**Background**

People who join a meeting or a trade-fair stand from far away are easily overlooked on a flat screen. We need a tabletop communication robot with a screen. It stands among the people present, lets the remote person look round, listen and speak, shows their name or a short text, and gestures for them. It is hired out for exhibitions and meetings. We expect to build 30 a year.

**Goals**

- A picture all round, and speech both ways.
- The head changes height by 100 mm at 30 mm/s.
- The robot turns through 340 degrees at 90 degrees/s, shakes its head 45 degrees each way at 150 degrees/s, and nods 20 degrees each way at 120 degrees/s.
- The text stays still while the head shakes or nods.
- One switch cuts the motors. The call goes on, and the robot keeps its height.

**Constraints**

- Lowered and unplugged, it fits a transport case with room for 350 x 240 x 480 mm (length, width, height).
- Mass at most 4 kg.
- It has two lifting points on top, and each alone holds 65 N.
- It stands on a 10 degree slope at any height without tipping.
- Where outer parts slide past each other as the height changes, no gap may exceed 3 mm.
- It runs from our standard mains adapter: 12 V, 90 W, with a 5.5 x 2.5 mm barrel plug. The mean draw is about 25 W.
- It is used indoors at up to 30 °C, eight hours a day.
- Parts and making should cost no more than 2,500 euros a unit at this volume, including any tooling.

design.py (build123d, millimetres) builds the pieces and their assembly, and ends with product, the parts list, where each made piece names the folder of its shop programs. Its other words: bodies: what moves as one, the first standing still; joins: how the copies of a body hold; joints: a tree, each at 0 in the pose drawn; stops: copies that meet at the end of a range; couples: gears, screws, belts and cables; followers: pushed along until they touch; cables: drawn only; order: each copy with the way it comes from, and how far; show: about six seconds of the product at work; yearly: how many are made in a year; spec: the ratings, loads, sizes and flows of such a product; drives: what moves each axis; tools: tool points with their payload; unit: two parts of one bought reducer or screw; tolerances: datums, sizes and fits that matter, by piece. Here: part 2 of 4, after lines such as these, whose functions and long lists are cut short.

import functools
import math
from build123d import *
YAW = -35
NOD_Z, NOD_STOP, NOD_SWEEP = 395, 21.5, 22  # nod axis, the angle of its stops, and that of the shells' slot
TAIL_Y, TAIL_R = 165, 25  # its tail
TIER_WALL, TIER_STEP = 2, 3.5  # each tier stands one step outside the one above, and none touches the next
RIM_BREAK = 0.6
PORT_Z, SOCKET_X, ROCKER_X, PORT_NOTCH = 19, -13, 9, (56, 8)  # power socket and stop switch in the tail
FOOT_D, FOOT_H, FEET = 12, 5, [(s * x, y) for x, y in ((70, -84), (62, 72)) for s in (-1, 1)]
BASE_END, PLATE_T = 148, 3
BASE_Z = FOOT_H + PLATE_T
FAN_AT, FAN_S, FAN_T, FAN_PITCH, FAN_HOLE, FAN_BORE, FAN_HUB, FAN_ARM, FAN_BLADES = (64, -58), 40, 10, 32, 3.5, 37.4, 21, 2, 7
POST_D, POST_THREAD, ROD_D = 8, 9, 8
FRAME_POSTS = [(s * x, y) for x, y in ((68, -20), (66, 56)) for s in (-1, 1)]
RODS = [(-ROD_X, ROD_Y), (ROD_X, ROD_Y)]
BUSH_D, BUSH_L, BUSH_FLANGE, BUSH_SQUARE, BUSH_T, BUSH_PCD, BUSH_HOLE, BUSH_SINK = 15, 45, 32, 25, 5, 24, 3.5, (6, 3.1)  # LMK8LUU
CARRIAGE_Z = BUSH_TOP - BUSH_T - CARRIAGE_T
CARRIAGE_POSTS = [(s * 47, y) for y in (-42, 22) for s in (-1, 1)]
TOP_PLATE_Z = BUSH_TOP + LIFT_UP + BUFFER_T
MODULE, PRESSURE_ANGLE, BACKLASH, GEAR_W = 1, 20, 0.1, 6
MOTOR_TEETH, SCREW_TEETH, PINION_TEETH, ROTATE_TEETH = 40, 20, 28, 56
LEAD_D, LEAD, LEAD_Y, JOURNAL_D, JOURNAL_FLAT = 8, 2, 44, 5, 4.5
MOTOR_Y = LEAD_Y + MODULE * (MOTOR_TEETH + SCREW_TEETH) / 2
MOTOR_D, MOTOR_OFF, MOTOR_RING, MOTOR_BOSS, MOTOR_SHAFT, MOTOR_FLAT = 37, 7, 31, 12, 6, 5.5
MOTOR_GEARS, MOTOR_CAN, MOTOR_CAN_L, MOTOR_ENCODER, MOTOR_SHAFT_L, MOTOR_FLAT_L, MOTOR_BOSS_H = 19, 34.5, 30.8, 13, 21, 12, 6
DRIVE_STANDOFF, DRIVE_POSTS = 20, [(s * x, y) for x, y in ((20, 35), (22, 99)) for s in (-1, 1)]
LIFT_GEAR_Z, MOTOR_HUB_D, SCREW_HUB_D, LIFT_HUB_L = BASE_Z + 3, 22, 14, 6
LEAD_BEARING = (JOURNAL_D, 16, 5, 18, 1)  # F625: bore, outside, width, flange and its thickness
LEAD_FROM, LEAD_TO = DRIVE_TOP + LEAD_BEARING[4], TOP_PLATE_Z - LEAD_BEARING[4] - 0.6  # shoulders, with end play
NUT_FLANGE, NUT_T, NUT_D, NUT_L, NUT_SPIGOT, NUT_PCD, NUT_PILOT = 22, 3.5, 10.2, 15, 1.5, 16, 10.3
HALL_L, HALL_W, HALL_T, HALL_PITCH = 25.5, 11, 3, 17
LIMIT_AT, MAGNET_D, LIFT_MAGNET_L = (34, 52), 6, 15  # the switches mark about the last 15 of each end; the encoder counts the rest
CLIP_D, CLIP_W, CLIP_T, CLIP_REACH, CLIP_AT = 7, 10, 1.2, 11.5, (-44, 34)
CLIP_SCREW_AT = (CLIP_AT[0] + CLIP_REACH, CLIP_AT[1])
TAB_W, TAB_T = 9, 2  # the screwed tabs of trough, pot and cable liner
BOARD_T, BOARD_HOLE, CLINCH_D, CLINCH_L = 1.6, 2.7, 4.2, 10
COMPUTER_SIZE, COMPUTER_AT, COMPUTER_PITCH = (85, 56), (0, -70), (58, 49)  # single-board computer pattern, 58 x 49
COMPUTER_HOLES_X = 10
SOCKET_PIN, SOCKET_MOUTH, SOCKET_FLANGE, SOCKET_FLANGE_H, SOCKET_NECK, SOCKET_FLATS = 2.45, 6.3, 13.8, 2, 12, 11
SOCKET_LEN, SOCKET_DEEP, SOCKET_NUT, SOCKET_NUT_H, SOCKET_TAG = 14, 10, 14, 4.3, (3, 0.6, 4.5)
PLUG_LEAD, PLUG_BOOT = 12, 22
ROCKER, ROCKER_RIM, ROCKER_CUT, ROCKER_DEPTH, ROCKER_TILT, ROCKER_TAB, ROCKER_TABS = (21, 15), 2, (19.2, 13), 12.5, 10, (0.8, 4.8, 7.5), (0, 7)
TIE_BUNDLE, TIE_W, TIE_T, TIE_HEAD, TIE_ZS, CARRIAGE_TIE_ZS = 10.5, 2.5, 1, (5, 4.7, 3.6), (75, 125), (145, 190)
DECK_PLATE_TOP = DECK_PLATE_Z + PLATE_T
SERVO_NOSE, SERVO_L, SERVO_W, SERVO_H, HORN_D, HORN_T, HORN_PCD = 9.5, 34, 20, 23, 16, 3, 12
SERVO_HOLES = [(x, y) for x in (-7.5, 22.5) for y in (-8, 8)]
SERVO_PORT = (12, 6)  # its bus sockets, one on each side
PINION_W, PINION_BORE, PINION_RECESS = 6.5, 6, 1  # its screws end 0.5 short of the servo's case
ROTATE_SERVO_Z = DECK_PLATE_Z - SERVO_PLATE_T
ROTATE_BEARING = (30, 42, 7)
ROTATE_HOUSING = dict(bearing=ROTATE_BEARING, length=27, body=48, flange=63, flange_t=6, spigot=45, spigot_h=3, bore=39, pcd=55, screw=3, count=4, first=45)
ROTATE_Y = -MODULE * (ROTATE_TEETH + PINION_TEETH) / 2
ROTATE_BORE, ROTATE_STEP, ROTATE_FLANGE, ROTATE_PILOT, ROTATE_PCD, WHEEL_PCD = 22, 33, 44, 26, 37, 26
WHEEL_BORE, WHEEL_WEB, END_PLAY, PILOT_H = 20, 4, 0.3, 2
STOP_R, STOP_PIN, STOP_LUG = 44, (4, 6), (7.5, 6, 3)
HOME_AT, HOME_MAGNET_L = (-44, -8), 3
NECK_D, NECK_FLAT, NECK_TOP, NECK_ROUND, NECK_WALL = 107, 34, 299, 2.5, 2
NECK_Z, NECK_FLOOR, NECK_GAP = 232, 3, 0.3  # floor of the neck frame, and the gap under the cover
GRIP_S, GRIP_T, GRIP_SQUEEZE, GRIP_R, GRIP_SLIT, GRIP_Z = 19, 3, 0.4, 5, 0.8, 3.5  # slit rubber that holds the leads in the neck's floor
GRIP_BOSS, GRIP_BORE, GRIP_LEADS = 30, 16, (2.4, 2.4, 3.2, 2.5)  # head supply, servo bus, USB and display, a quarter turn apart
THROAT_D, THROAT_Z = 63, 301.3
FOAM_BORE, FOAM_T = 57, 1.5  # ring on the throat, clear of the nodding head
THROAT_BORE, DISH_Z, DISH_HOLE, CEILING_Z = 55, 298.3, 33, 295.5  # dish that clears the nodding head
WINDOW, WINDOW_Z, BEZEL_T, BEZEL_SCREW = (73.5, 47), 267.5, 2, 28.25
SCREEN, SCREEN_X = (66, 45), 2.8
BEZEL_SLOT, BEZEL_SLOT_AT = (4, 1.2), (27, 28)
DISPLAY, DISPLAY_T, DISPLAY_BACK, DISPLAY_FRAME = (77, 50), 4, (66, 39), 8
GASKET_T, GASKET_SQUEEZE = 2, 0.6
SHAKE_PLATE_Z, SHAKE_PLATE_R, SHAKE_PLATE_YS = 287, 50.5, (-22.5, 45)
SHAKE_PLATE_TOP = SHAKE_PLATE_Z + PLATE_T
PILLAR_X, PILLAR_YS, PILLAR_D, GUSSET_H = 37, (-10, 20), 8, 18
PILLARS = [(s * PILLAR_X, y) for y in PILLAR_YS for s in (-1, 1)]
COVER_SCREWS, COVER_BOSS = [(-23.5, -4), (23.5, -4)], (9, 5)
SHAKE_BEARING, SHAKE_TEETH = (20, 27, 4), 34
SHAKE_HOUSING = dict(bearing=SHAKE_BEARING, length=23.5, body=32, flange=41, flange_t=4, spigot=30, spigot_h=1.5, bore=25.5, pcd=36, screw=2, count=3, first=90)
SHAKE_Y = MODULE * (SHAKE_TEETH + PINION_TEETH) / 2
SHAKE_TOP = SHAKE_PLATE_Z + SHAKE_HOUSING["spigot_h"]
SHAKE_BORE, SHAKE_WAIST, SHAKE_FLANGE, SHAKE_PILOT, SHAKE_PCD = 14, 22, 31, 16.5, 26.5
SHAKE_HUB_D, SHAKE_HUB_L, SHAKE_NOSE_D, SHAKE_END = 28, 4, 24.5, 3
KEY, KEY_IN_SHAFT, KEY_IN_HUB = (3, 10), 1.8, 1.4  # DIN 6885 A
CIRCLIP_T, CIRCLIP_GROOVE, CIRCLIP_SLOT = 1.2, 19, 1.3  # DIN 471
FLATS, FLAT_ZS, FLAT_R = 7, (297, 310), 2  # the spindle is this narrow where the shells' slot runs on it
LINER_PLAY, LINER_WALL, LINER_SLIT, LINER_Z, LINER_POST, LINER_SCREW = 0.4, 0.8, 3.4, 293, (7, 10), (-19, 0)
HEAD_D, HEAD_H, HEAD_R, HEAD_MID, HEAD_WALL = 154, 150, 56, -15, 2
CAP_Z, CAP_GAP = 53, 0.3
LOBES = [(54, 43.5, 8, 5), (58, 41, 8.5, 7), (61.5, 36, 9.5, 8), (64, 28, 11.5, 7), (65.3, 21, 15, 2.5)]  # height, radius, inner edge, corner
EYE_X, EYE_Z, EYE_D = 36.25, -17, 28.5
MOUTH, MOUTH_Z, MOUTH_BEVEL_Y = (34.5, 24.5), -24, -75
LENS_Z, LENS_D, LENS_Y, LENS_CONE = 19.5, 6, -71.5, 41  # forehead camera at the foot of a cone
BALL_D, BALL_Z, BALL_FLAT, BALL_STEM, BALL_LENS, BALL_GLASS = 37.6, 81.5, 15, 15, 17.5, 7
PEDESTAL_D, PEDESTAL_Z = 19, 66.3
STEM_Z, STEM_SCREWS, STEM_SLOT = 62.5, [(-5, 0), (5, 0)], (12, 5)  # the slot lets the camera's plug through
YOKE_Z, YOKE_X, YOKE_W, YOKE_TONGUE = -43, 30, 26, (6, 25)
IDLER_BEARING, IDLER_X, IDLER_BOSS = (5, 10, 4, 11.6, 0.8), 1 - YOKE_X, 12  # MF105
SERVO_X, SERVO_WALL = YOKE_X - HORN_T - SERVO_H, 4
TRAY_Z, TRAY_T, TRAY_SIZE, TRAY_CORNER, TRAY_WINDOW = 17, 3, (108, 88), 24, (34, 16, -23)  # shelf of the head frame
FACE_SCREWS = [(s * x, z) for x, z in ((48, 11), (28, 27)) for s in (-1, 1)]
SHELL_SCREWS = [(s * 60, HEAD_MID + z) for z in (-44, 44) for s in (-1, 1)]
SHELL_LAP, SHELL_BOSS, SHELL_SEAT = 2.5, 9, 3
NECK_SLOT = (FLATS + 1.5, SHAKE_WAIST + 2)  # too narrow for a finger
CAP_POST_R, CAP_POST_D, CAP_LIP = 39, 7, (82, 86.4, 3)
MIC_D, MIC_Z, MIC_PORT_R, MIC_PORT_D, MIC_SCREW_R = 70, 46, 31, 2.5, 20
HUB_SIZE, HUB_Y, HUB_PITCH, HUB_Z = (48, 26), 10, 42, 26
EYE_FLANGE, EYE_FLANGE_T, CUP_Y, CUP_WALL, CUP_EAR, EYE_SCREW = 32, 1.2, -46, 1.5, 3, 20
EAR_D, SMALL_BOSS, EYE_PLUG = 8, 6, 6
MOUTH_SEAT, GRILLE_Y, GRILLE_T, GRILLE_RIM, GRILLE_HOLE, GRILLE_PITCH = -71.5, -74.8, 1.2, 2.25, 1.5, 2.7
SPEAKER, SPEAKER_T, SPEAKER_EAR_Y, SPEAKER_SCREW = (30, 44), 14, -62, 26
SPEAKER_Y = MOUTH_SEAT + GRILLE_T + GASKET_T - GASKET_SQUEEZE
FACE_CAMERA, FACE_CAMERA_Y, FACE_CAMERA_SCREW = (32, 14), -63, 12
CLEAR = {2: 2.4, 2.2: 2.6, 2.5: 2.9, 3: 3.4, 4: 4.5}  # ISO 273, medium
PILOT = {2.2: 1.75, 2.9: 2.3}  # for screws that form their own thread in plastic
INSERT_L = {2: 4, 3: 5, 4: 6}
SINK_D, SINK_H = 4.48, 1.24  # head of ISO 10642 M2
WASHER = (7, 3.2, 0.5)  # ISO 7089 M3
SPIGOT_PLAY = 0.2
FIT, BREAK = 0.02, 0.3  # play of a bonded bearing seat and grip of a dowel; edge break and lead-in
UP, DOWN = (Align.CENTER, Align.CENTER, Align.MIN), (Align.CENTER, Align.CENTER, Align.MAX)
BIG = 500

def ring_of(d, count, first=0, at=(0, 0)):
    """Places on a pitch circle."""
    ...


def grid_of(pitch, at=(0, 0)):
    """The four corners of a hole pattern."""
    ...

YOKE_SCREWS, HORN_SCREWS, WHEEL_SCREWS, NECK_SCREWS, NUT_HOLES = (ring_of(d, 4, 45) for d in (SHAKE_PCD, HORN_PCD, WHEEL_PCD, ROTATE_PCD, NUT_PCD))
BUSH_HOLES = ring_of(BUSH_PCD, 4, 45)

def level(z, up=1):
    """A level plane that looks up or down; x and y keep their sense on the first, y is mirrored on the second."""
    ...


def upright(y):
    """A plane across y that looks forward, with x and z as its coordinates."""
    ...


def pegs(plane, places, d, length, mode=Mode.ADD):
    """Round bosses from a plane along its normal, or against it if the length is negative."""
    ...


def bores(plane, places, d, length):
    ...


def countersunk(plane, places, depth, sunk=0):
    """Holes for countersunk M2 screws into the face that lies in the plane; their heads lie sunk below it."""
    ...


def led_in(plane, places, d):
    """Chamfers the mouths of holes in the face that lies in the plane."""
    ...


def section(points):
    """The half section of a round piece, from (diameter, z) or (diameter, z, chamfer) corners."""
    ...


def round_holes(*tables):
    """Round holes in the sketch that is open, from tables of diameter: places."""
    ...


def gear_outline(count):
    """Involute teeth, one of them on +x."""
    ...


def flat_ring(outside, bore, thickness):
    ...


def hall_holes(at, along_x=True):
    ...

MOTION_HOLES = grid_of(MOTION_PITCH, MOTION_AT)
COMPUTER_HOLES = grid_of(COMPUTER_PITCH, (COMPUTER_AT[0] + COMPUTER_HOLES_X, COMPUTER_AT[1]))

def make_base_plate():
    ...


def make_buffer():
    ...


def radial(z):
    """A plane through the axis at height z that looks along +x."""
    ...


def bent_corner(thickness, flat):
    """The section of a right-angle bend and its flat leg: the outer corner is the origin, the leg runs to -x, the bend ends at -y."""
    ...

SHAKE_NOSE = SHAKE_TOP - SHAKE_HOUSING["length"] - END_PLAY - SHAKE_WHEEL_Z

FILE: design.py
def make_shake_wheel():
    with BuildPart() as wheel:
        extrude(level(SHAKE_HUB_L) * gear_outline(SHAKE_TEETH), GEAR_W)
        pegs(level(0), [(0, 0)], SHAKE_HUB_D, SHAKE_HUB_L)
        pegs(level(0), [(0, 0)], SHAKE_NOSE_D, SHAKE_NOSE)  # the nose keeps the spindle in its bearings
        bores(level(0), [(0, 0)], SHAKE_BEARING[0], BIG)
        chamfer(wheel.faces().sort_by(Axis.Z)[-1].edges().sort_by(SortBy.RADIUS)[0], BREAK)
        Box(SHAKE_BEARING[0] / 2 + KEY_IN_HUB, KEY[0], SHAKE_NOSE, align=(Align.MIN, Align.CENTER, Align.MIN), mode=Mode.SUBTRACT)  # keyway
    return wheel.part


YOKE_TOP = NOD_Z + YOKE_Z + PLATE_T
LINER_POST_AT = (LINER_WALL - (FLATS + LINER_POST[0]) / 2, 0)


def liner_outline(inset, z):
    with BuildSketch(level(z)) as outline:
        Circle((SHAKE_BORE - LINER_PLAY) / 2 - inset)
        Rectangle(FLATS - 2 * inset, SHAKE_BORE, mode=Mode.INTERSECT)
    return outline.sketch


def make_cable_liner():
    """It is slipped over the threaded leads by its slit, and keeps them off the shells' slot; its tab seats on z = 0, and a tie holds them to its post."""
    foot, inside = LINER_Z - YOKE_TOP, (SHAKE_BORE - LINER_PLAY) / 2 - LINER_WALL
    with BuildPart() as liner:
        with BuildSketch():
            SlotArc(Edge.make_line(LINER_SCREW, (-TAB_W / 2, 0)), TAB_W)
            round_holes({CLEAR[3]: [LINER_SCREW]})
        extrude(amount=TAB_T)
        pegs(level(TAB_T), [LINER_POST_AT], *LINER_POST)
        extrude(liner_outline(0, foot), TAB_T - foot)
        extrude(liner_outline(LINER_WALL, foot), TAB_T - foot, mode=Mode.SUBTRACT)
        with BuildSketch(level(foot)):  # the slit's sides point to the axis
            Polygon((0, 0), (LINER_SLIT, 2 * inside), (-LINER_SLIT, 2 * inside), align=None)
        extrude(amount=TAB_T - foot, mode=Mode.SUBTRACT)
    return liner.part


# ================================================================ neck; heights are from the underside of its floor
def make_neck_frame():
    top, lip = SHAKE_PLATE_Z - NECK_Z, NECK_D / 2 - NECK_WALL - 0.25
    with BuildPart() as frame:
        Cylinder(NECK_D / 2, NECK_FLOOR, align=UP)
        with BuildSketch(level(NECK_FLOOR)):  # lip that centres the cover
            Circle(lip)
            Circle(lip - NECK_WALL, mode=Mode.SUBTRACT)
            with Locations((0, SHAKE_PLATE_YS[0])):
                Rectangle(BIG, BIG, align=(Align.CENTER, Align.MAX), mode=Mode.SUBTRACT)
        extrude(amount=NECK_FLOOR)
        pegs(level(0), PILLARS, PILLAR_D, top)  # two walls carry the shake plate
        with Locations(*[(s * PILLAR_X, sum(PILLAR_YS) / 2, 0) for s in (-1, 1)]):
            Box(NECK_WALL, PILLAR_YS[1] - PILLAR_YS[0], top, align=UP)
        for y in PILLAR_YS:
            with BuildSketch(upright(y)):
                Polygon((ROTATE_PCD / 2, NECK_FLOOR), (PILLAR_X, NECK_FLOOR), (PILLAR_X, NECK_FLOOR + GUSSET_H), align=None)
                mirror(about=Plane.YZ)
            extrude(amount=NECK_WALL / 2, both=True)
        with Locations((0, STOP_R, 0)):  # stop lug
            Box(*STOP_LUG, align=DOWN)
        bores(level(top), PILLARS, 4, -INSERT_L[3] - 2)
        pegs(level(0), [(0, 0)], GRIP_BOSS, GRIP_Z + GRIP_T)  # seat of the lead grip, over the spindle's mouth
        with BuildSketch(level(GRIP_Z)):
            RectangleRounded(GRIP_S, GRIP_S, 4)
        extrude(amount=GRIP_T, mode=Mode.SUBTRACT)
        bores(level(0), [(0, 0)], GRIP_BORE, GRIP_Z)
        bores(level(0), [(0, 0)], ROTATE_PILOT + SPIGOT_PLAY, PILOT_H + BREAK)
        bores(level(0), NECK_SCREWS, CLEAR[3], NECK_FLOOR)
        bores(level(0), [HOME_AT], MAGNET_D + 0.2, NECK_FLOOR)
    return frame.part


def make_lead_grip():  # its seat squeezes the slits shut on the leads
    with BuildPart() as grip:
        with BuildSketch():
            RectangleRounded(GRIP_S + GRIP_SQUEEZE, GRIP_S + GRIP_SQUEEZE, 4 + GRIP_SQUEEZE / 2)
            for k, (at, d) in enumerate(zip(ring_of(2 * GRIP_R, 4), GRIP_LEADS)):
                with Locations(Location(at, 90 * k)):
                    Circle(d / 2, mode=Mode.SUBTRACT)
                    Rectangle(GRIP_S, GRIP_SLIT, align=(Align.MIN, Align.CENTER), mode=Mode.SUBTRACT)
        extrude(amount=GRIP_T)
    return grip.part


@functools.cache
def neck_body():
    """The neck as a full round, with its throat and the dish in it."""
    foot, top, throat = NECK_FLOOR + NECK_GAP, NECK_TOP - NECK_Z, THROAT_Z - NECK_Z
    with BuildPart() as neck:
        with BuildSketch(Plane.YZ) as half:
            with BuildLine():
                Polyline((DISH_HOLE / 2, DISH_Z - NECK_Z), (DISH_HOLE / 2, foot), (NECK_D / 2, foot), (NECK_D / 2, top), (THROAT_D / 2, top), (THROAT_D / 2, throat), (THROAT_BORE / 2, throat))
                RadiusArc((THROAT_BORE / 2, throat), (DISH_HOLE / 2, DISH_Z - NECK_Z), NOD_Z - DISH_Z)
            make_face()
            fillet(half.vertices().sort_by_distance((NECK_D / 2, top, 0))[0], NECK_ROUND)
        revolve(axis=Axis.Z)
    return neck.part


BEZEL_SCREWS = [(0, WINDOW_Z - NECK_Z + s * BEZEL_SCREW) for s in (-1, 1)]
DISPLAY_Y = BEZEL_T - NECK_FLAT


def make_neck_cover():
    ceiling, plate, middle = CEILING_Z - NECK_Z, SHAKE_PLATE_TOP - NECK_Z, WINDOW_Z - NECK_Z
    with BuildPart() as room:
        Cylinder(NECK_D / 2 - NECK_WALL, NECK_TOP - NECK_WALL - NECK_Z, align=UP)
        bores(level(ceiling), [(0, 0)], THROAT_D + NECK_WALL, BIG)
        bores(level(plate), COVER_SCREWS, COVER_BOSS[0], BIG)
        split(bisect_by=upright(DISPLAY_Y + DISPLAY_FRAME), keep=Keep.BOTTOM)
    with BuildPart() as cover:
        add(neck_body())
        split(bisect_by=upright(DISPLAY_Y), keep=Keep.BOTTOM)
        add(room.part, mode=Mode.SUBTRACT)
        with Locations(upright(DISPLAY_Y)), Locations((0, middle)):  # pocket for the display on its foam
            Box(DISPLAY[0] + 0.6, DISPLAY[1] + 0.6, DISPLAY_T + GASKET_T - GASKET_SQUEEZE, align=DOWN, mode=Mode.SUBTRACT)
            Box(DISPLAY_BACK[0] + 3, DISPLAY_BACK[1] + 3, DISPLAY_FRAME, align=DOWN, mode=Mode.SUBTRACT)
        bores(upright(DISPLAY_Y), BEZEL_SCREWS, 3, -INSERT_L[2] - 1)
        bores(level(plate), COVER_SCREWS, CLEAR[3], BIG)
        bores(level(plate + COVER_BOSS[1]), COVER_SCREWS, 6.2, BIG)
    return cover.part


def make_display_bezel():
    with BuildPart() as bezel:
        add(neck_body())
        split(bisect_by=upright(DISPLAY_Y), keep=Keep.TOP)
        split(bisect_by=upright(-NECK_FLAT), keep=Keep.BOTTOM)
        with BuildSketch(upright(DISPLAY_Y)):
            with Locations((0, WINDOW_Z - NECK_Z)):
                RectangleRounded(*WINDOW, 1)
        extrude(amount=BEZEL_T, mode=Mode.SUBTRACT)
        chamfer(bezel.faces().sort_by(Axis.Y)[0].inner_wires()[0].edges(), RIM_BREAK)
        countersunk(upright(-NECK_FLAT), BEZEL_SCREWS, BEZEL_T)
        with BuildSketch(upright(DISPLAY_Y)):
            with Locations((BEZEL_SLOT_AT[0], WINDOW_Z - NECK_Z + BEZEL_SLOT_AT[1])):
                SlotOverall(*BEZEL_SLOT)
        extrude(amount=BEZEL_T, mode=Mode.SUBTRACT)
    return bezel.part


def make_display_gasket():
    with BuildPart() as gasket:
        with BuildSketch():
            RectangleRounded(*DISPLAY, 1)
            RectangleRounded(DISPLAY_BACK[0] + 3, DISPLAY_BACK[1] + 3, 1, mode=Mode.SUBTRACT)
        extrude(amount=GASKET_T)
    return gasket.part


def make_throat_ring():  # the top of the throat is foam, which narrows the gap under the head
    return flat_ring(THROAT_D, FOAM_BORE, FOAM_T)


# ================================================================ head; its pieces stand about the nod axis
YOKE_BEND = YOKE_Z + 2 * PLATE_T


def yoke_arm():
    """An arm above its bend, with the tongue that stops the nod; y across, z up."""
    with BuildSketch() as arm:
        Circle(YOKE_W / 2)
        Rectangle(YOKE_W, -YOKE_BEND, align=(Align.CENTER, Align.MAX))
        Rectangle(*YOKE_TONGUE, align=(Align.CENTER, Align.MIN))
        fillet(arm.vertices().filter_by_position(Axis.Y, YOKE_W / 4, BIG), 1.5)
    return arm.sketch


def make_yoke():
    outside = YOKE_X + PLATE_T
    with BuildPart() as yoke:
        extrude(Plane.YZ.offset(YOKE_X) * yoke_arm(), PLATE_T, dir=(1, 0, 0))
        extrude(Plane(origin=(outside, 0, YOKE_Z), x_dir=(1, 0, 0), z_dir=(0, 1, 0)) * bent_corner(PLATE_T, outside), YOKE_W / 2, both=True)
        mirror(about=Plane.YZ)
        bores(level(YOKE_Z), [(0, 0)], SHAKE_PILOT + SPIGOT_PLAY, PLATE_T)
        bores(level(YOKE_Z), YOKE_SCREWS, CLEAR[2], PLATE_T)
        bores(level(YOKE_Z), [LINER_SCREW], 3, PLATE_T)
        bores(Plane.YZ, HORN_SCREWS, CLEAR[2], outside)
        bores(Plane.YZ, [(0, 0)], IDLER_BEARING[1] + FIT, -outside)
        led_in(Plane.ZY.offset(outside), [(0, 0)], IDLER_BEARING[1] + FIT)
    return yoke.part


CAP_POSTS, HUB_SCREWS = ring_of(2 * CAP_POST_R, 4), [(s * HUB_PITCH / 2, HUB_Y) for s in (-1, 1)]
TRAY_TOP, TRAY_FRONT = TRAY_Z + TRAY_T, -TRAY_SIZE[1] / 2


def make_head_frame():
    tilt = math.radians(NOD_STOP)
    swing = TRAY_TOP * math.tan(tilt) + YOKE_TONGUE[0] / 2 / math.cos(tilt)
    wall = Plane.YZ.offset(SERVO_X)
    with BuildPart() as frame:
        with BuildSketch(level(TRAY_Z)) as tray:
            Rectangle(*TRAY_SIZE)
            chamfer(tray.vertices().group_by(Axis.Y)[-1], TRAY_CORNER)
            with Locations((0, TRAY_WINDOW[2])):  # way for the cables
                RectangleRounded(*TRAY_WINDOW[:2], 5, mode=Mode.SUBTRACT)
            with Locations(*[(s * (YOKE_X + PLATE_T / 2), 0) for s in (-1, 1)]):  # the ends of these slots stop the yoke's tongues
                Rectangle(PLATE_T + 2, 2 * swing, mode=Mode.SUBTRACT)
        extrude(amount=TRAY_T)
        with BuildSketch(upright(TRAY_FRONT)):  # tabs for the front shell
            for x, z in FACE_SCREWS:
                with Locations((x, (z + TRAY_Z + TRAY_T / 2) / 2)):
                    Rectangle(12, abs(z - TRAY_Z - TRAY_T / 2))
                with Locations((x, z)):
                    Circle(6)
            round_holes({CLEAR[3]: FACE_SCREWS})
        extrude(amount=-TRAY_T)
        with BuildSketch(wall) as cheek:  # the servo's back is screwed to this wall
            with Locations((-SERVO_NOSE - 2.5, TRAY_Z)):
                Rectangle(SERVO_L + 5, TRAY_Z + SERVO_W / 2 + 2.5, align=(Align.MIN, Align.MAX))
            fillet(cheek.vertices().group_by(Axis.Y)[0], 4)
        extrude(amount=-SERVO_WALL)
        pegs(wall, [(0, 0)], IDLER_BOSS, IDLER_X - SERVO_X)
        with Locations((SERVO_X, 0, 0)):  # web from the idler's boss to the shelf
            Box(SERVO_X - IDLER_X, TRAY_T, TRAY_Z, align=(Align.MAX, Align.CENTER, Align.MIN))
        pegs(level(TRAY_TOP), HUB_SCREWS, SMALL_BOSS, HUB_Z - TRAY_TOP)
        bores(level(HUB_Z), HUB_SCREWS, PILOT[2.2], -7)
        bores(wall, SERVO_HOLES, CLEAR[2], -SERVO_WALL)
        bores(Plane.YZ.offset(IDLER_X), [(0, 0)], 5, INSERT_L[4] + 4)
        bores(level(TRAY_Z), CAP_POSTS, CLEAR[3], TRAY_T)
    return frame.part


@functools.cache
def head_body(inset=0.0):
    """The head as one solid, or the room that lies inset under its skin."""
    with BuildPart() as head:
        with BuildSketch(Plane.YZ) as half:
            with Locations((0, HEAD_MID)):
                Rectangle(HEAD_D / 2 - inset, HEAD_H - 2 * inset, align=(Align.MIN, Align.CENTER))
            fillet(half.vertices().group_by(Axis.X)[-1], HEAD_R - inset)
        revolve(axis=Axis.Z)
    return head.part


@functools.cache
def neck_slot():
    """What the shake spindle sweeps through the shells as the head nods."""
    tilt = math.radians(NOD_SWEEP)
    with BuildPart() as slot:
        with BuildSketch(Plane.YZ):
            Polygon((0, 0), (-HEAD_H * math.sin(tilt), -HEAD_H * math.cos(tilt)), (HEAD_H * math.sin(tilt), -HEAD_H * math.cos(tilt)), align=None)
        extrude(amount=NECK_SLOT[0] / 2, both=True)
        for side in (-1, 1):
            with BuildSketch(Plane.XY.rotated((side * NOD_SWEEP, 0, 0)).offset(YOKE_Z)):
                RectangleRounded(*NECK_SLOT, 2)
            extrude(amount=-HEAD_H / 2)
    return slot.part


EYES = [(-EYE_X, EYE_Z), (EYE_X, EYE_Z)]
EYE_SCREWS = [(x, z + s * EYE_SCREW) for x, z in EYES for s in (-1, 1)]
SPEAKER_SCREWS = [(0, MOUTH_Z + s * SPEAKER_SCREW) for s in (-1, 1)]
FACE_CAMERA_SCREWS = [(s * FACE_CAMERA_SCREW, LENS_Z) for s in (-1, 1)]


def mouth_outline(grow, plane=Plane.XY):
    with BuildSketch(plane) as outline:
        SlotOverall(MOUTH[0] + 2 * grow, MOUTH[1] + 2 * grow, rotation=90)
    return outline.sketch


def mouth_plane(y):
    return upright(y).shift_origin((0, y, MOUTH_Z))


def make_head_front():
    small = ((EYE_SCREWS, CUP_Y - CUP_EAR, 7), (SPEAKER_SCREWS, SPEAKER_EAR_Y, 9), (FACE_CAMERA_SCREWS, FACE_CAMERA_Y, 7))
    with BuildPart() as room:  # the inside, less its bosses and seats
        add(head_body(HEAD_WALL))
        bores(upright(0), SHELL_SCREWS, SHELL_BOSS, 12)
        with Locations(*[(x + math.copysign(10, x), -6, z) for x, z in SHELL_SCREWS]):
            Box(20, 12, HEAD_WALL * 2, mode=Mode.SUBTRACT)
        bores(upright(TRAY_FRONT), FACE_SCREWS, PILLAR_D, HEAD_D)
        for places, y, _ in small:
            bores(upright(y), places, SMALL_BOSS, HEAD_D)
        bores(upright(LENS_Y + 1.5), [(0, LENS_Z)], 15, HEAD_D)
        extrude(mouth_outline(GRILLE_RIM + 0.5, mouth_plane(MOUTH_SEAT)), 10, mode=Mode.SUBTRACT)
    with BuildPart() as tongue:  # half lap under the rear shell
        add(head_body(HEAD_WALL / 2 + 0.1))
        split(bisect_by=upright(SHELL_LAP), keep=Keep.TOP)
    with BuildPart() as shell:
        add(head_body())
        split(bisect_by=upright(0), keep=Keep.TOP)
        add(tongue.part)
        add(room.part, mode=Mode.SUBTRACT)
        split(bisect_by=level(CAP_Z), keep=Keep.BOTTOM)
        add(neck_slot(), mode=Mode.SUBTRACT)
        bores(upright(CUP_Y), EYES, EYE_D, HEAD_D)
        extrude(mouth_outline(0, mouth_plane(MOUTH_SEAT)), 10, mode=Mode.SUBTRACT)
        loft([mouth_outline(flare, mouth_plane(MOUTH_BEVEL_Y - flare)) for flare in (0, 3)], ruled=True, mode=Mode.SUBTRACT)  # bevelled rim
        bores(upright(FACE_CAMERA_Y), [(0, LENS_Z)], LENS_D + 0.3, HEAD_D)
        with Locations(upright(LENS_Y)), Locations((0, LENS_Z)):
            Cone(LENS_D / 2 + 0.15, LENS_D / 2 + 8 * math.tan(math.radians(LENS_CONE)), 8, align=UP, mode=Mode.SUBTRACT)
        bores(upright(0), SHELL_SCREWS, 4, INSERT_L[3] + 2)
        bores(upright(TRAY_FRONT), FACE_SCREWS, 4, INSERT_L[3] + 2)
        for places, y, depth in small:
            bores(upright(y), places, PILOT[2.2], depth)
    return shell.part


def make_head_rear():
    with BuildPart() as room:
        add(head_body(HEAD_WALL))
        bores(upright(0), SHELL_SCREWS, SHELL_BOSS, -HEAD_D)
    with BuildPart() as rebate:
        add(head_body(HEAD_WALL / 2 - 0.1))
        split(bisect_by=upright(SHELL_LAP + BREAK), keep=Keep.TOP)
        bores(upright(0), SHELL_SCREWS, SHELL_BOSS, -HEAD_D)
    with BuildPart() as shell:
        add(head_body())
        split(bisect_by=upright(0), keep=Keep.BOTTOM)
        add(room.part, mode=Mode.SUBTRACT)
        add(rebate.part, mode=Mode.SUBTRACT)
        split(bisect_by=level(CAP_Z), keep=Keep.BOTTOM)
        add(neck_slot(), mode=Mode.SUBTRACT)
        bores(upright(0), SHELL_SCREWS, CLEAR[3], -SHELL_SEAT)
        bores(upright(SHELL_SEAT), SHELL_SCREWS, 6.4, -HEAD_D)
    return shell.part


def cap_lobe():
    with BuildPart() as lobe:
        for z, radius, edge, corner in LOBES:
            with BuildSketch(level(z)) as outline:
                Circle(radius)
                with Locations((-edge, 0)):
                    Rectangle(HEAD_D, HEAD_D, align=(Align.MAX, Align.CENTER), mode=Mode.INTERSECT)
                fillet(outline.vertices(), corner)
        loft()
    return lobe.part


MIC_PORTS, MIC_SCREWS = ring_of(2 * MIC_PORT_R, 4, 45), ring_of(2 * MIC_SCREW_R, 3, 90)
CAP_CEILING = HEAD_MID + HEAD_H / 2 - HEAD_WALL


def make_head_cap():
    foot, board = CAP_Z + CAP_GAP, MIC_Z + BOARD_T
    lip_in, lip_out, lip_h = CAP_LIP
    with BuildPart() as cap:
        add(head_body())
        split(bisect_by=level(foot), keep=Keep.TOP)
        with Locations(Rot(0, 0, 0), Rot(0, 0, 180)):
            add(cap_lobe())
        revolve(section([(0, CAP_CEILING), (PEDESTAL_D + 6, CAP_CEILING), (PEDESTAL_D, PEDESTAL_Z), (0, PEDESTAL_Z)]), Axis.Z)
        pegs(level(foot), [(0, 0)], lip_out, -lip_h)  # lip inside the shells
        revolve(section([(0, 0), (lip_in, 0), (lip_in, foot), (HEAD_D - 2 * HEAD_R, CAP_CEILING), (0, CAP_CEILING)]), Axis.Z, mode=Mode.SUBTRACT)
        pegs(level(TRAY_TOP), CAP_POSTS, CAP_POST_D, foot + 2 - TRAY_TOP)  # legs on the head frame
        pegs(level(board), MIC_PORTS, SMALL_BOSS, CAP_CEILING - board)  # sound ducts
        pegs(level(board), MIC_SCREWS, SMALL_BOSS, CAP_CEILING + 1 - board)
        bores(level(board), MIC_PORTS, MIC_PORT_D, HEAD_D)
        bores(level(board), MIC_SCREWS, PILOT[2.2], 7)
        bores(level(TRAY_TOP), CAP_POSTS, PILOT[2.9], 9)
        bores(level(STEM_Z), [(0, 0)], BALL_STEM + 0.3, HEAD_D)
        with BuildSketch(level(STEM_Z)):
            RectangleRounded(*STEM_SLOT, 1.5, rotation=90)
        extrude(amount=-10, mode=Mode.SUBTRACT)
        bores(level(STEM_Z), STEM_SCREWS, CLEAR[2], -10)
    return cap.part


def make_eye_diffuser():
    """About the head's axis, at the height of the eyes."""
    inside = HEAD_D - 2 * HEAD_WALL
    with BuildPart() as flange:
        pegs(upright(CUP_Y), [(EYE_X, 0)], EYE_FLANGE, HEAD_D)
        Cylinder(inside / 2, HEAD_H, mode=Mode.INTERSECT)
    with BuildPart() as eye:
        pegs(upright(CUP_Y), [(EYE_X, 0)], EYE_D - 0.3, HEAD_D)
        Cylinder(HEAD_D / 2, HEAD_H, mode=Mode.INTERSECT)
        add(flange.part)
        Cylinder(inside / 2 - EYE_FLANGE_T, HEAD_H, mode=Mode.SUBTRACT)
    return eye.part


def eye_outline():
    """The outline of an eye board and of its light cup's foot."""
    with BuildSketch() as outline:
        Circle(EYE_FLANGE / 2)
        SlotCenterToCenter(2 * EYE_SCREW, EAR_D, rotation=90)
        fillet(outline.vertices().filter_by(lambda v: abs(v.X) > 1 and abs(v.Y) < EYE_FLANGE / 2), 1.5)
        round_holes({CLEAR[2.2]: [(0, -EYE_SCREW), (0, EYE_SCREW)]})
    return outline.sketch


def make_light_cup():
    """About the head's axis, at the height of the eyes; it keeps the light out of the shell."""
    with BuildPart() as cup:
        pegs(upright(CUP_Y), [(EYE_X, 0)], EYE_FLANGE, HEAD_D)
        Cylinder(HEAD_D / 2 - HEAD_WALL - EYE_FLANGE_T - BREAK, HEAD_H, mode=Mode.INTERSECT)
        extrude(upright(CUP_Y) * Pos(EYE_X, 0) * eye_outline(), CUP_EAR)
        bores(upright(CUP_Y), [(EYE_X, 0)], EYE_FLANGE - 2 * CUP_WALL, HEAD_D)
    return cup.part


def make_eye_board():
    with BuildPart() as board:
        extrude(eye_outline(), BOARD_T)
    return board.part


def make_mouth_grille():
    """Its flange seats on z = 0, and its face looks along +z."""
    depth, reach = MOUTH_SEAT - GRILLE_Y, MOUTH[1] / 2 - 3
    with BuildPart() as grille:
        extrude(mouth_outline(GRILLE_RIM), -GRILLE_T)
        extrude(mouth_outline(-0.15), depth)
        extrude(mouth_outline(-0.15 - GRILLE_T, level(-GRILLE_T)), depth, mode=Mode.SUBTRACT)
        spots = [p.position for p in HexLocations(GRILLE_PITCH / 2, 9, 13).local_locations]
        straight = (MOUTH[0] - MOUTH[1]) / 2
        bores(level(0), [p for p in spots if math.hypot(p.X, max(abs(p.Y) - straight, 0)) < reach], GRILLE_HOLE, depth)  # sound holes
    return grille.part


def make_speaker_gasket():
    with BuildPart() as gasket:
        extrude(mouth_outline(GRILLE_RIM), GASKET_T)
        extrude(mouth_outline(-GRILLE_T), GASKET_T, mode=Mode.SUBTRACT)
    return gasket.part


# ================================================================ bought units
def make_lift_motor():
    """Its face seats on z = 0 and its shaft points to +z; the gearbox's middle lies at -y."""
    end = -MOTOR_GEARS - MOTOR_CAN_L
    with BuildPart() as motor:
        with Locations((0, -MOTOR_OFF, 0)):
            Cylinder(MOTOR_D / 2, 3, align=DOWN)  # front plate
            Cylinder(MOTOR_D / 2 - 0.3, MOTOR_GEARS, align=DOWN)
            with Locations((0, 0, 1 - MOTOR_GEARS)):
                Cylinder(MOTOR_D / 2, 1, align=DOWN)
            with Locations((0, 0, -MOTOR_GEARS)):
                Cylinder(MOTOR_CAN / 2, MOTOR_CAN_L, align=DOWN)
            with PolarLocations(MOTOR_RING / 2, 6, 30):
                Cylinder(1.5, 6, mode=Mode.SUBTRACT)
        fillet(motor.edges().filter_by(GeomType.CIRCLE).group_by(Axis.Z)[0], 2)
        Cylinder(MOTOR_BOSS / 2, MOTOR_BOSS_H, align=UP)
        Cylinder(MOTOR_SHAFT / 2 + 0.03, 2 * MOTOR_BOSS_H, mode=Mode.SUBTRACT)
        with Locations((0, -MOTOR_OFF, end)):
            Cylinder(5, 2.5, align=DOWN)  # rear bearing
        with Locations((-11, -MOTOR_OFF, end), (11, -MOTOR_OFF, end)):
            Box(0.5, 3, 6, align=DOWN)  # terminals
        with Locations((0, -MOTOR_OFF, end - 2.5)):
            Cylinder(MOTOR_CAN / 2 - 1, 1.6, align=DOWN)  # encoder board
            Cylinder(7, MOTOR_ENCODER - 2.5, align=DOWN)  # magnet on the motor's rear shaft
            with Locations((0, -11, 0)):
                Box(15, 6, 7, align=DOWN)  # plug for six wires
    return motor.part


def make_lift_motor_shaft():
    with BuildPart() as shaft:
        with Locations((0, 0, 0.1 - MOTOR_BOSS_H)):
            Cylinder(MOTOR_SHAFT / 2, MOTOR_SHAFT_L + MOTOR_BOSS_H - 0.1, align=UP)
        chamfer(shaft.edges().group_by(Axis.Z)[-1], 0.5)
        with Locations((0, MOTOR_FLAT - MOTOR_SHAFT / 2, MOTOR_SHAFT_L - MOTOR_FLAT_L)):
            Box(MOTOR_SHAFT, MOTOR_SHAFT, MOTOR_FLAT_L, align=(Align.CENTER, Align.MIN, Align.MIN), mode=Mode.SUBTRACT)
    return shaft.part


def make_lead_screw():
    """Its lower shoulder lies on z = 0; the thread is drawn plain."""
    length, foot = LEAD_TO - LEAD_FROM, LIFT_GEAR_Z - LEAD_FROM
    journal = JOURNAL_D - FIT
    with BuildPart() as screw:
        revolve(section([(0, foot), (journal, foot, BREAK), (journal, 0), (LEAD_D, 0, BREAK), (LEAD_D, length, BREAK), (journal, length), (journal, length + 6, BREAK), (0, length + 6)]), Axis.Z)
        with Locations((JOURNAL_FLAT - JOURNAL_D / 2, 0, foot)):
            Box(JOURNAL_D, JOURNAL_D, GEAR_W + LIFT_HUB_L, align=(Align.MIN, Align.CENTER, Align.MIN), mode=Mode.SUBTRACT)
    return screw.part


def make_lead_nut():
    with BuildPart() as nut:
        pegs(level(NUT_SPIGOT), [(0, 0)], NUT_D, -NUT_L)
        pegs(level(0), [(0, 0)], NUT_FLANGE, -NUT_T)
        bores(level(NUT_SPIGOT), [(0, 0)], LEAD_D + 0.1, -NUT_L)
        bores(level(0), NUT_HOLES, 3, -NUT_T)
    return nut.part


def make_ball_bush():
    """Its flange seats on z = 0."""
    with BuildPart() as bush:
        with BuildSketch():
            Circle(BUSH_FLANGE / 2)
            Rectangle(BUSH_SQUARE, BUSH_SQUARE, mode=Mode.INTERSECT)
        extrude(amount=BUSH_T)
        pegs(level(0), [(0, 0)], BUSH_D, BUSH_T - BUSH_L)
        chamfer(bush.edges().group_by(Axis.Z)[0], BREAK)
        bores(level(BUSH_T), [(0, 0)], ROD_D + 2 * FIT, -BUSH_L)
        bores(level(BUSH_T), BUSH_HOLES, BUSH_HOLE, -BUSH_T)
        bores(level(BUSH_T), BUSH_HOLES, BUSH_SINK[0], -BUSH_SINK[1])
    return bush.part


def make_fan_frame():
    """Its outlet lies on z = 0, and it blows toward -z."""
    with BuildPart() as frame:
        with BuildSketch():
            RectangleRounded(FAN_S, FAN_S, 3)
            round_holes({FAN_BORE: [(0, 0)], FAN_HOLE: grid_of((FAN_PITCH, FAN_PITCH))})
        extrude(amount=FAN_T)
        with BuildSketch():  # the motor's base on three struts
            Circle(FAN_HUB / 2)
            with PolarLocations((FAN_BORE + 1) / 4, 3, -90):
                Rectangle((FAN_BORE + 1) / 2, 3.8)
        extrude(amount=FAN_ARM)
    return frame.part


def make_fan_rotor():
    low, high = FAN_ARM + 0.4, FAN_T - 0.5
    with BuildPart() as rotor:
        with Locations((0, 0, (low + high) / 2)):
            with PolarLocations(FAN_BORE / 4, FAN_BLADES):  # flat blades
                Box(FAN_BORE / 2, 9, 0.8, rotation=(38, 0, 0))
            Cylinder(FAN_BORE / 2 - 0.6, high - low, mode=Mode.INTERSECT)
            Cylinder(FAN_HUB / 2, high - low)
    return rotor.part


def make_inner_ring(bore, outside, width, *flange):
    land = bore + 0.32 * (outside - bore)
    with BuildPart() as ring:
        revolve(section([(bore, 0, 0.2), (land, 0), (land, width), (bore, width, 0.2)]), Axis.Z)
    return ring.part


def make_outer_ring(bore, outside, width, flange=0, flange_t=0):
    """With the balls and shields, which lie a little below its faces."""
    gap, land = bore + 0.32 * (outside - bore) + 0.1, bore + 0.72 * (outside - bore)
    rim = [(outside, width - flange_t), (flange, width - flange_t), (flange, width)] if flange else [(outside, width, 0.2)]
    with BuildPart() as ring:
        revolve(section([(gap, BREAK), (land, BREAK), (land, 0), (outside, 0, 0.2), *rim, (land, width), (land, width - BREAK), (gap, width - BREAK)]), Axis.Z)
    return ring.part


def make_servo_case():
    """Its back seats on z = 0; the output axis is z."""
    with BuildPart() as case:
        with BuildSketch():
            with Locations((SERVO_L / 2 - SERVO_NOSE, 0)):
                RectangleRounded(SERVO_L, SERVO_W, 1.5)
        extrude(amount=SERVO_H)
        with Locations(*[(SERVO_PORT[0], s * SERVO_W / 2, SERVO_PORT[1]) for s in (-1, 1)]):
            Box(10, 6, 4, mode=Mode.SUBTRACT)
        bores(level(SERVO_H), [(0, 0)], 6.06, -8)
        bores(level(0), SERVO_HOLES, 2, 5)
    return case.part

def make_servo_horn():
    top = SERVO_H + HORN_T
    with BuildPart() as horn:
        pegs(level(top), [(0, 0)], HORN_D, 0.1 - HORN_T)
        pegs(level(top), [(0, 0)], 6, -HORN_T - 7.9)
        bores(level(top), HORN_SCREWS, 2, -HORN_T)
    return horn.part


def make_hall_switch():
    with BuildPart() as switch:
        with BuildSketch():
            RectangleRounded(HALL_L, HALL_W, 1.5)
            round_holes({3.2: hall_holes((0, 0))})
        extrude(amount=HALL_T)
    return switch.part


def make_computer():
    length, width = COMPUTER_SIZE
    with BuildPart() as computer:
        with BuildSketch():
            RectangleRounded(length, width, 3)
            round_holes({BOARD_HOLE: grid_of(COMPUTER_PITCH, (COMPUTER_HOLES_X, 0))})
        extrude(amount=BOARD_T)
        with Locations((-length / 2 + 7, 19, BOARD_T), (-length / 2 + 7, 1, BOARD_T)):  # USB
            Box(17.5, 13.5, 15.5, align=UP)
        with Locations((-length / 2 + 9, -18, BOARD_T)):  # network
            Box(21, 16, 13.5, align=UP)
        with Locations((COMPUTER_HOLES_X, -24.5, BOARD_T)):  # pin header
            Box(51, 5, 8.5, align=UP)
        with Locations((13, 0, BOARD_T)):  # processor under its heat sink
            Box(22, 22, 4, align=UP)
            with GridLocations(1, 4.2, 1, 6):
                Box(22, 1, 12, align=UP)
        with Locations(*[(x, width / 2 - 3, BOARD_T) for x in (3, 16.5, 30)]):  # video and power sockets
            Box(7.5, 7, 3.2, align=UP)
        with Locations(*[(-length / 2, y, BOARD_T + z) for y in (19, 1) for z in (4, 11.5)]):
            Box(16, 12.2, 4.7, mode=Mode.SUBTRACT)
    return computer.part


def make_display():
    """Its glass lies on z = 0 and looks along +z."""
    with BuildPart() as display:
        Box(*DISPLAY, DISPLAY_T, align=DOWN)
        Box(*DISPLAY_BACK, DISPLAY_T + BOARD_T, align=DOWN)
        with Locations((0, 6, -DISPLAY_T - BOARD_T)):  # controller
            Box(18, 16, 3, align=DOWN)
        with Locations((-22, -10, -DISPLAY_T - BOARD_T), (22, -10, -DISPLAY_T - BOARD_T)):  # sockets: supply and text in, eyes out
            Box(11, 7, 5, align=DOWN)
        with Locations((SCREEN_X, 0)):
            Box(*SCREEN, 1, align=DOWN, mode=Mode.SUBTRACT)
    return display.part


def make_display_screen():
    with BuildPart() as screen:
        with Locations((SCREEN_X, 0)):
            Box(*SCREEN, 1, align=DOWN)
    return screen.part


BALL_SEAT = 16  # the two lenses seat this far from the ball's middle


def make_ball_camera():
    with BuildPart() as ball:
        Sphere(BALL_D / 2)
        split(bisect_by=level(-BALL_FLAT), keep=Keep.TOP)
        pegs(level(-BALL_FLAT), [(0, 0)], BALL_STEM, STEM_Z - BALL_Z + BALL_FLAT)
        for side in (-1, 1):
            bores(upright(side * BALL_SEAT), [(0, 0)], BALL_LENS, -side * 5)
        bores(level(STEM_Z - BALL_Z), STEM_SCREWS, 2, 5)
    return ball.part


def make_ball_lens():
    with BuildPart() as lens:
        with BuildSketch(Plane.XZ):
            with BuildLine():
                Polyline((0, 3.2), (0, 0), (BALL_LENS / 2, 0), (BALL_LENS / 2, 1.4), (BALL_LENS / 2 - 1, 2), (BALL_GLASS / 2 + 1, 2.2), (BALL_GLASS / 2 + 0.5, 1.6), (BALL_GLASS / 2, 2.2))
                RadiusArc((BALL_GLASS / 2, 2.2), (0, 3.2), -BALL_GLASS)
            make_face()
        revolve(axis=Axis.Z)
    return lens.part


def make_face_camera():
    """Its board seats on z = 0 and it looks along +z."""
    with BuildPart() as camera:
        with BuildSketch():
            RectangleRounded(*FACE_CAMERA, 1.5)
            round_holes({2.4: [(-FACE_CAMERA_SCREW, 0), (FACE_CAMERA_SCREW, 0)]})
        extrude(amount=-BOARD_T)
        Box(9, 9, 4, align=UP)
        Cylinder(LENS_D / 2, FACE_CAMERA_Y - LENS_Y, align=UP)
        fillet(camera.edges().group_by(Axis.Z)[-1], 0.8)
        Box(9, 5, BOARD_T + 3.5, align=DOWN)  # socket
    return camera.part


def make_microphone_array():
    with BuildPart() as array:
        with BuildSketch():
            Circle(MIC_D / 2)
            round_holes({10: [(0, 0)], 2.4: MIC_SCREWS, 1: MIC_PORTS})
        extrude(amount=BOARD_T)
        with Locations(*MIC_PORTS):  # four capsules, which hear through the board
            Box(4, 3, 1.2, align=DOWN)
        with Locations((0, -16)):  # voice processor
            Box(10, 10, 1.5, align=DOWN)
        with Locations((-22, 6), (22, 6)):  # sockets: USB and loudspeaker
            Box(6, 9, 4, align=DOWN)
    return array.part


def make_usb_hub():
    with BuildPart() as hub:
        with BuildSketch():
            RectangleRounded(*HUB_SIZE, 2)
            round_holes({2.4: [(-HUB_PITCH / 2, 0), (HUB_PITCH / 2, 0)]})
        extrude(amount=BOARD_T)
        Box(7, 7, BOARD_T + 1, align=UP)
        with Locations(*grid_of((16, 19))):  # sockets: one up, three down
            Box(9, 5, BOARD_T + 3.5, align=UP)
        with Locations((-18, -9.5)):  # socket for 12 V
            Box(6, 5, BOARD_T + 4.5, align=UP)
        with Locations((-11, 0)):  # coil of its step-down converter
            Box(7, 7, BOARD_T + 4, align=UP)
    return hub.part


def make_loudspeaker():
    """Its front lies on z = 0 and it sounds along +z."""
    ears = SPEAKER_Y - SPEAKER_EAR_Y
    with BuildPart() as speaker:
        with BuildSketch():
            RectangleRounded(*SPEAKER, 6)
        extrude(amount=-SPEAKER_T)
        with BuildSketch(level(ears)):
            SlotCenterToCenter(2 * SPEAKER_SCREW, 7, rotation=90)
            round_holes({2.4: [(0, -SPEAKER_SCREW), (0, SPEAKER_SCREW)]})
        extrude(amount=-2)
        extrude(mouth_outline(-2), -2.5, mode=Mode.SUBTRACT)  # cone and dust cap
        extrude(mouth_outline(-7, level(-2.5)), 1.5)
    return speaker.part


def make_power_socket():
    """5.5 x 2.5 panel socket; its flange seats on z = 0."""
    with BuildPart() as body:
        Cylinder(SOCKET_NECK / 2, SOCKET_LEN, align=DOWN)
        Box(SOCKET_NECK, SOCKET_FLATS, 2 * SOCKET_LEN, mode=Mode.INTERSECT)  # two flats keep it from turning
        Cylinder(SOCKET_FLANGE / 2, SOCKET_FLANGE_H, align=UP)
        chamfer(body.edges().group_by(Axis.Z)[-1], 0.5)
        bores(level(SOCKET_FLANGE_H), [(0, 0)], SOCKET_MOUTH, -SOCKET_DEEP)
    return body.part


def make_socket_contacts():
    wide, _, long = SOCKET_TAG
    with BuildPart() as metal:
        pegs(level(SOCKET_FLANGE_H - SOCKET_DEEP), [(0, 0)], SOCKET_PIN, SOCKET_DEEP - 1)
        fillet(metal.edges().group_by(Axis.Z)[-1], 0.3 * SOCKET_PIN)
        for y in (0, -4, 4):  # solder tags with their wire eyes
            with Locations((0, y, -SOCKET_LEN - long / 2)):
                Box(*SOCKET_TAG)
            with Locations(Location((0, y, -SOCKET_LEN - 0.65 * long), (90, 0, 0))):
                Cylinder(0.28 * wide, 2, mode=Mode.SUBTRACT)
    return metal.part


def make_socket_nut():
    with BuildPart() as nut:
        with BuildSketch(level(-TIER_WALL)):
            RegularPolygon(SOCKET_NUT / 2, 6, major_radius=False, rotation=30)
            Circle(SOCKET_NECK / 2 + 0.02, mode=Mode.SUBTRACT)
        extrude(amount=-SOCKET_NUT_H)
    return nut.part


def make_power_plug():
    """Angled 5.5 x 2.5 plug, where the socket's origin is; its lead leaves along +x."""
    face = level(SOCKET_FLANGE_H)
    with BuildPart() as plug:
        pegs(face, [(0, 0)], 11, 16)
        fillet(plug.edges().group_by(Axis.Z)[-1], 3)
        pegs(face, [(0, 0)], 5.5, 0.5 - SOCKET_DEEP)
        bores(face, [(0, 0)], SOCKET_PIN, -SOCKET_DEEP)
        pegs(radial(PLUG_LEAD), [(0, 0)], 8.5, PLUG_BOOT)
    return plug.part


def make_stop_switch():
    """21 x 15 snap-in rocker switch; its rim seats on z = 0."""
    long, wide = ROCKER_CUT
    with BuildPart() as housing:
        Box(*ROCKER, ROCKER_RIM, align=UP)
        fillet(housing.edges().filter_by(Axis.Z), 1)
        chamfer(housing.faces().sort_by(Axis.Z)[-1].edges(), 0.5)
        Box(long - 0.3, wide - 0.3, ROCKER_DEPTH, align=DOWN)
        with BuildSketch(Plane.XZ):  # snap wedges
            end = long / 2 - 0.2
            Polygon((end, -0.8), (end + 0.75, -2.9), (end, -0.65 * ROCKER_DEPTH), align=None)
            mirror(about=Plane.YZ)
        extrude(amount=0.22 * wide, both=True)
        with Locations((0, 0, -4.6)):  # well for the rocker
            Box(long - 2.3, wide - 1.7, ROCKER_DEPTH, align=UP, mode=Mode.SUBTRACT)
        bores(upright(wide / 2 - 0.4), [(0, ROCKER_RIM / 2)], 1.3, wide - 0.8)
        with Locations(*[(x, 0, -ROCKER_DEPTH) for x in ROCKER_TABS]):
            Box(*ROCKER_TAB, align=DOWN)
        with Locations(*[Location((x, 0, -ROCKER_DEPTH - 0.6 * ROCKER_TAB[2]), (0, 90, 0)) for x in ROCKER_TABS]):
            Cylinder(0.7, 2, mode=Mode.SUBTRACT)
    return housing.part


def make_stop_rocker():
    """Switched off."""
    r, top, rise = ROCKER_CUT[0] / 2 - 1.3, ROCKER_RIM / 2 + 0.3, math.tan(math.radians(ROCKER_TILT))
    with BuildPart() as rocker:
        with BuildSketch(Plane.XZ), Locations(Location((0, ROCKER_RIM / 2), ROCKER_TILT)):
            Circle(r)
            Polygon((0, top), (r, top + r * rise), (r, -2), (-r, -2), (-r, top + r * rise), align=None, mode=Mode.INTERSECT)
        extrude(amount=ROCKER_CUT[1] / 2 - 1, both=True)
        pegs(upright(ROCKER_CUT[1] / 2 - 0.45), [(0, ROCKER_RIM / 2)], 1.2, ROCKER_CUT[1] - 0.9)
    return rocker.part


def make_cable_tie():
    """Drawn closed round a bundle that runs along y."""
    r = TIE_BUNDLE / 2
    with BuildPart() as tie:
        with Locations((-r - TIE_T / 2, 0, -r)):
            Box(*TIE_HEAD, align=DOWN)
            fillet(tie.edges().filter_by(Axis.Z), TIE_T)
        with BuildSketch(Plane.XZ):
            Circle(r + TIE_T)
            Rectangle(r + TIE_T, r + TIE_T, align=Align.MAX)
            Circle(r, mode=Mode.SUBTRACT)
            Rectangle(r, r, align=Align.MAX, mode=Mode.SUBTRACT)
        extrude(amount=TIE_W / 2, both=True)
    return tie.part


CLIP_LEGS = 2 * CLIP_T


def make_cable_clip():
    """Nylon P-clip, drawn closed; the cables run along y."""
    with BuildPart() as clip:
        with BuildSketch(Plane.XZ):
            with Locations((0, CLIP_D / 2 + CLIP_T)):
                Circle(CLIP_D / 2 + CLIP_T)
            Rectangle(CLIP_REACH + 5, CLIP_LEGS, align=Align.MIN)
            with Locations((0, CLIP_D / 2 + CLIP_T)):
                Circle(CLIP_D / 2, mode=Mode.SUBTRACT)
        extrude(amount=CLIP_W / 2, both=True)
        fillet(clip.edges().filter_by(Axis.Z).group_by(Axis.X)[-1], 4)
        bores(level(0), [(CLIP_REACH, 0)], 4.4, CLIP_LEGS)
    return clip.part


# ================================================================ standard parts
HEADS = {"ISO7380": {2.5: (4.7, 1.4, 1.5), 3: (5.7, 1.65, 2), 4: (7.6, 2.2, 2.5)}, "ISO4762": {2: (3.8, 2, 1.5), 3: (5.5, 3, 2.5)}, "TAPPING": {2.2: (4.2, 1.8, 1.5), 2.9: (5.5, 2.4, 2)}}


def hex_socket(z, flats, depth):
    with BuildSketch(level(z)) as hexagon:
        RegularPolygon(flats / 2, 6, major_radius=False)
    extrude(hexagon.sketch, -depth, mode=Mode.SUBTRACT)


@functools.cache
def make_screw(kind, size, length):
    head, height, key = HEADS[kind][size]
    crown = {"ISO7380": 0.8, "ISO4762": 0.1, "TAPPING": 0.5}[kind] * height
    tip = 0.35 * size if kind == "TAPPING" else 0.12 * size
    with BuildPart() as screw:
        revolve(section([(0, -length), (size, -length, tip), (size, 0), (head, 0), (head, height, crown), (0, height)]), Axis.Z)
        hex_socket(height, key, 0.6 * height)
    return screw.part


@functools.cache
def make_countersunk_screw(length):
    with BuildPart() as screw:
        revolve(section([(0, -length), (2, -length, 0.2), (2, -SINK_H), (SINK_D, 0), (0, 0)]), Axis.Z)
        hex_socket(0, 1.3, 0.8)
    return screw.part


@functools.cache
def make_set_screw(length):
    with BuildPart() as screw:
        revolve(section([(0, -length), (3, -length, 0.36), (3, 0), (0, 0)]), Axis.Z)
        hex_socket(0, 1.5, 1.5)
    return screw.part


def make_shoulder_screw():
    """Shoulder 5 x 6 on z = 0, M4 below it."""
    with BuildPart() as screw:
        revolve(section([(0, -8), (4, -8, 0.4), (4, -2), (3, -2), (3, 0), (5 - FIT, 0), (5 - FIT, 6), (9, 6), (9, 10, 0.4), (0, 10)]), Axis.Z)
        hex_socket(10, 2.5, 2)
    return screw.part


def make_key():
    with BuildPart() as key:
        with BuildSketch():
            SlotOverall(KEY[1], KEY[0])
        extrude(amount=KEY[0])
        chamfer(key.edges().filter_by(Plane.XY), 0.2)
    return key.part


def make_circlip():
    """Drawn sprung into its groove; its gap is at -y."""
    inner, lug, back, gap = CIRCLIP_GROOVE / 2, 4, 2.6, 3.6
    with BuildPart() as ring:
        with BuildSketch():
            with Locations((0, 0.2 * back)):
                Circle(inner + 0.8 * back)
            Rectangle(gap + 2 * lug, inner + lug, align=(Align.CENTER, Align.MAX))
            Circle(inner + lug, mode=Mode.INTERSECT)
            Rectangle(gap, BIG, align=(Align.CENTER, Align.MAX), mode=Mode.SUBTRACT)
            round_holes({2 * inner: [(0, 0)], 2: [(s * (gap + lug) / 2, -inner - 1.4) for s in (-1, 1)]})
        extrude(amount=CIRCLIP_T)
    return ring.part


@functools.cache
def make_insert(size):
    with BuildPart() as insert:
        Cylinder((size + 1) / 2, INSERT_L[size], align=DOWN)
        Cylinder(size / 2, INSERT_L[size], align=DOWN, mode=Mode.SUBTRACT)
    return insert.part


def make_standoff():
    """M3, female at both ends."""
    with BuildPart() as standoff:
        Cylinder(3.25, DRIVE_STANDOFF, align=UP)
        chamfer(standoff.edges().filter_by(GeomType.CIRCLE), 0.4)
        with BuildSketch():
            RegularPolygon(5.5 / 2, 6, major_radius=False, rotation=30)
        extrude(amount=DRIVE_STANDOFF, mode=Mode.INTERSECT)
        bores(level(0), [(0, 0)], 3, DRIVE_STANDOFF)
    return standoff.part


def make_clinch_standoff():  # its head, which sinks flush into the sheet, is left out
    return flat_ring(CLINCH_D, 2.5, CLINCH_L)


@functools.cache
def make_pin(d, length):
    """A dowel or a magnet."""
    with BuildPart() as pin:
        Cylinder(d / 2, length, align=UP)
        chamfer(pin.edges().filter_by(GeomType.CIRCLE), 0.2)
    return pin.part


def make_foot():
    with BuildPart() as foot:
        Cone(0.42 * FOOT_D, FOOT_D / 2, FOOT_H, align=DOWN)
    return foot.part


# ================================================================ assembly
TURNED = Rot(0, 0, YAW)
NECK, HEAD = TURNED * Pos(0, 0, NECK_Z), TURNED * Pos(0, 0, NOD_Z)
OVER = Rot(180, 0, 0)  # upside down
FORWARD, BACKWARD, RIGHT, LEFT = Rot(90, 0, 0), Rot(-90, 0, 0), Rot(0, 90, 0), Rot(0, -90, 0)  # where a piece's z points
ROTATE_MESH = Rot(0, 0, (180 + YAW * ROTATE_TEETH) / PINION_TEETH)  # the pinion has turned with the neck
ROTATE_SERVO = Plane(origin=(0, ROTATE_Y, ROTATE_SERVO_Z), x_dir=(0, -1, 0), z_dir=(0, 0, -1)).location
SHAKE_SERVO = TURNED * Pos(0, SHAKE_Y, SHAKE_PLATE_Z) * OVER
NOD_SERVO = HEAD * Plane.YZ.offset(SERVO_X).location
PINIONS = [horn * Pos(0, 0, SERVO_H + HORN_T + PINION_W - PINION_RECESS) * OVER for horn in (ROTATE_SERVO * ROTATE_MESH, SHAKE_SERVO)]
MOTOR_GEAR = Pos(0, MOTOR_Y, LIFT_GEAR_Z) * Rot(0, 0, 180 / MOTOR_TEETH)
SCREW_GEAR = Pos(0, LEAD_Y, LIFT_GEAR_Z)
LEAD_BEARINGS = [Pos(0, LEAD_Y, LEAD_FROM - LEAD_BEARING[2]), Pos(0, LEAD_Y, TOP_PLATE_Z - LEAD_BEARING[4] + LEAD_BEARING[2]) * OVER]
ROTATE_BEARINGS = [Pos(0, 0, DECK_PLATE_TOP - z) for z in (ROTATE_HOUSING["length"], ROTATE_BEARING[2])]
SHAKE_BEARINGS = [Pos(0, 0, SHAKE_TOP - z) for z in (SHAKE_HOUSING["length"], SHAKE_BEARING[2])]
IDLER = HEAD * Pos(IDLER_BEARING[2] - IDLER_BEARING[4] - YOKE_X - PLATE_T, 0, 0) * LEFT
DISPLAY_PLACE = TURNED * Pos(0, DISPLAY_Y, WINDOW_Z) * FORWARD
PORT_Y = TAIL_Y + 2 * TIER_STEP
SOCKET = Plane(origin=(SOCKET_X, PORT_Y, PORT_Z), x_dir=(-1, 0, 0), z_dir=(0, 1, 0)).location
SWITCH = Pos(ROCKER_X - SOCKET_X, 0, 0) * SOCKET
SWITCHED_ON = Pos(0, 0, ROCKER_RIM / 2) * Rot(0, 2 * ROCKER_TILT, 0) * Pos(0, 0, -ROCKER_RIM / 2)
CLIP_SEATS = [Pos(*CLIP_SCREW_AT, BASE_Z + CLIP_LEGS), Pos(*CLIP_SCREW_AT, CARRIAGE_Z - CLIP_LEGS) * OVER]
FAN = Pos(*FAN_AT, BASE_Z + FAN_T)
LINER = TURNED * Pos(0, 0, YOKE_TOP)
TIED = [(FRAME_POSTS[-1], 90, TIE_ZS), (CARRIAGE_POSTS[0], 0, CARRIAGE_TIE_ZS), (CARRIAGE_POSTS[1], 180, CARRIAGE_TIE_ZS)]  # post, the leads' side, heights
TIES = [Location((*at, z), (0, 0, side)) * Pos((TIE_BUNDLE - POST_D) / 2, 0, 0) * Rot(0, 0, -90) * FORWARD for at, side, heights in TIED for z in heights]
LINER_TIE_Z = TAB_T + LINER_POST[1] - 3
LINER_TIE = LINER * Pos(LINER_POST_AT[0] + (TIE_BUNDLE - LINER_POST[0]) / 2, 0, LINER_TIE_Z) * FORWARD
EYE_PLACES = [HEAD * Pos(0, 0, EYE_Z) * Rot(0, turn, 0) for turn in (180, 0)]


def on(places, z, way=Location(), frame=Location()):
    """Places on a level face."""
    return [frame * Pos(x, y, z) * way for x, y in places]


ROD_ENDS = on(RODS, FOOT_H, OVER) + on(RODS, TOP_PLATE_Z + PLATE_T)


def across(places, y, way, frame=HEAD):
    """Places (x, z) on a face across y."""
    return [frame * Pos(x, y, z) * way for x, z in places]


def copies(piece, places):
    return [place * piece for place in places]


if __name__ == "__main__":
    m2x6, m2x8, m25x5 = make_screw("ISO4762", 2, 6), make_screw("ISO4762", 2, 8), make_screw("ISO7380", 2.5, 5)
    m3x5, m3x6, m3x8, m4x10 = (make_screw("ISO7380", *size) for size in ((3, 5), (3, 6), (3, 8), (4, 10)))
    short_tapping, long_tapping = make_screw("TAPPING", 2.2, 6.5), make_screw("TAPPING", 2.2, 9.5)
    hall, clip, buffer, washer = make_hall_switch(), make_cable_clip(), make_buffer(), flat_ring(*WASHER)
    assembly = Compound(children=[
        # base
        Pos(0, 0, FOOT_H) * make_base_plate(),  # Base plate-1
        *copies(make_foot(), on(FEET, FOOT_H)),  # Foot
        *copies(make_clinch_standoff(), on(MOTION_HOLES + COMPUTER_HOLES, FOOT_H)),  # Board standoff
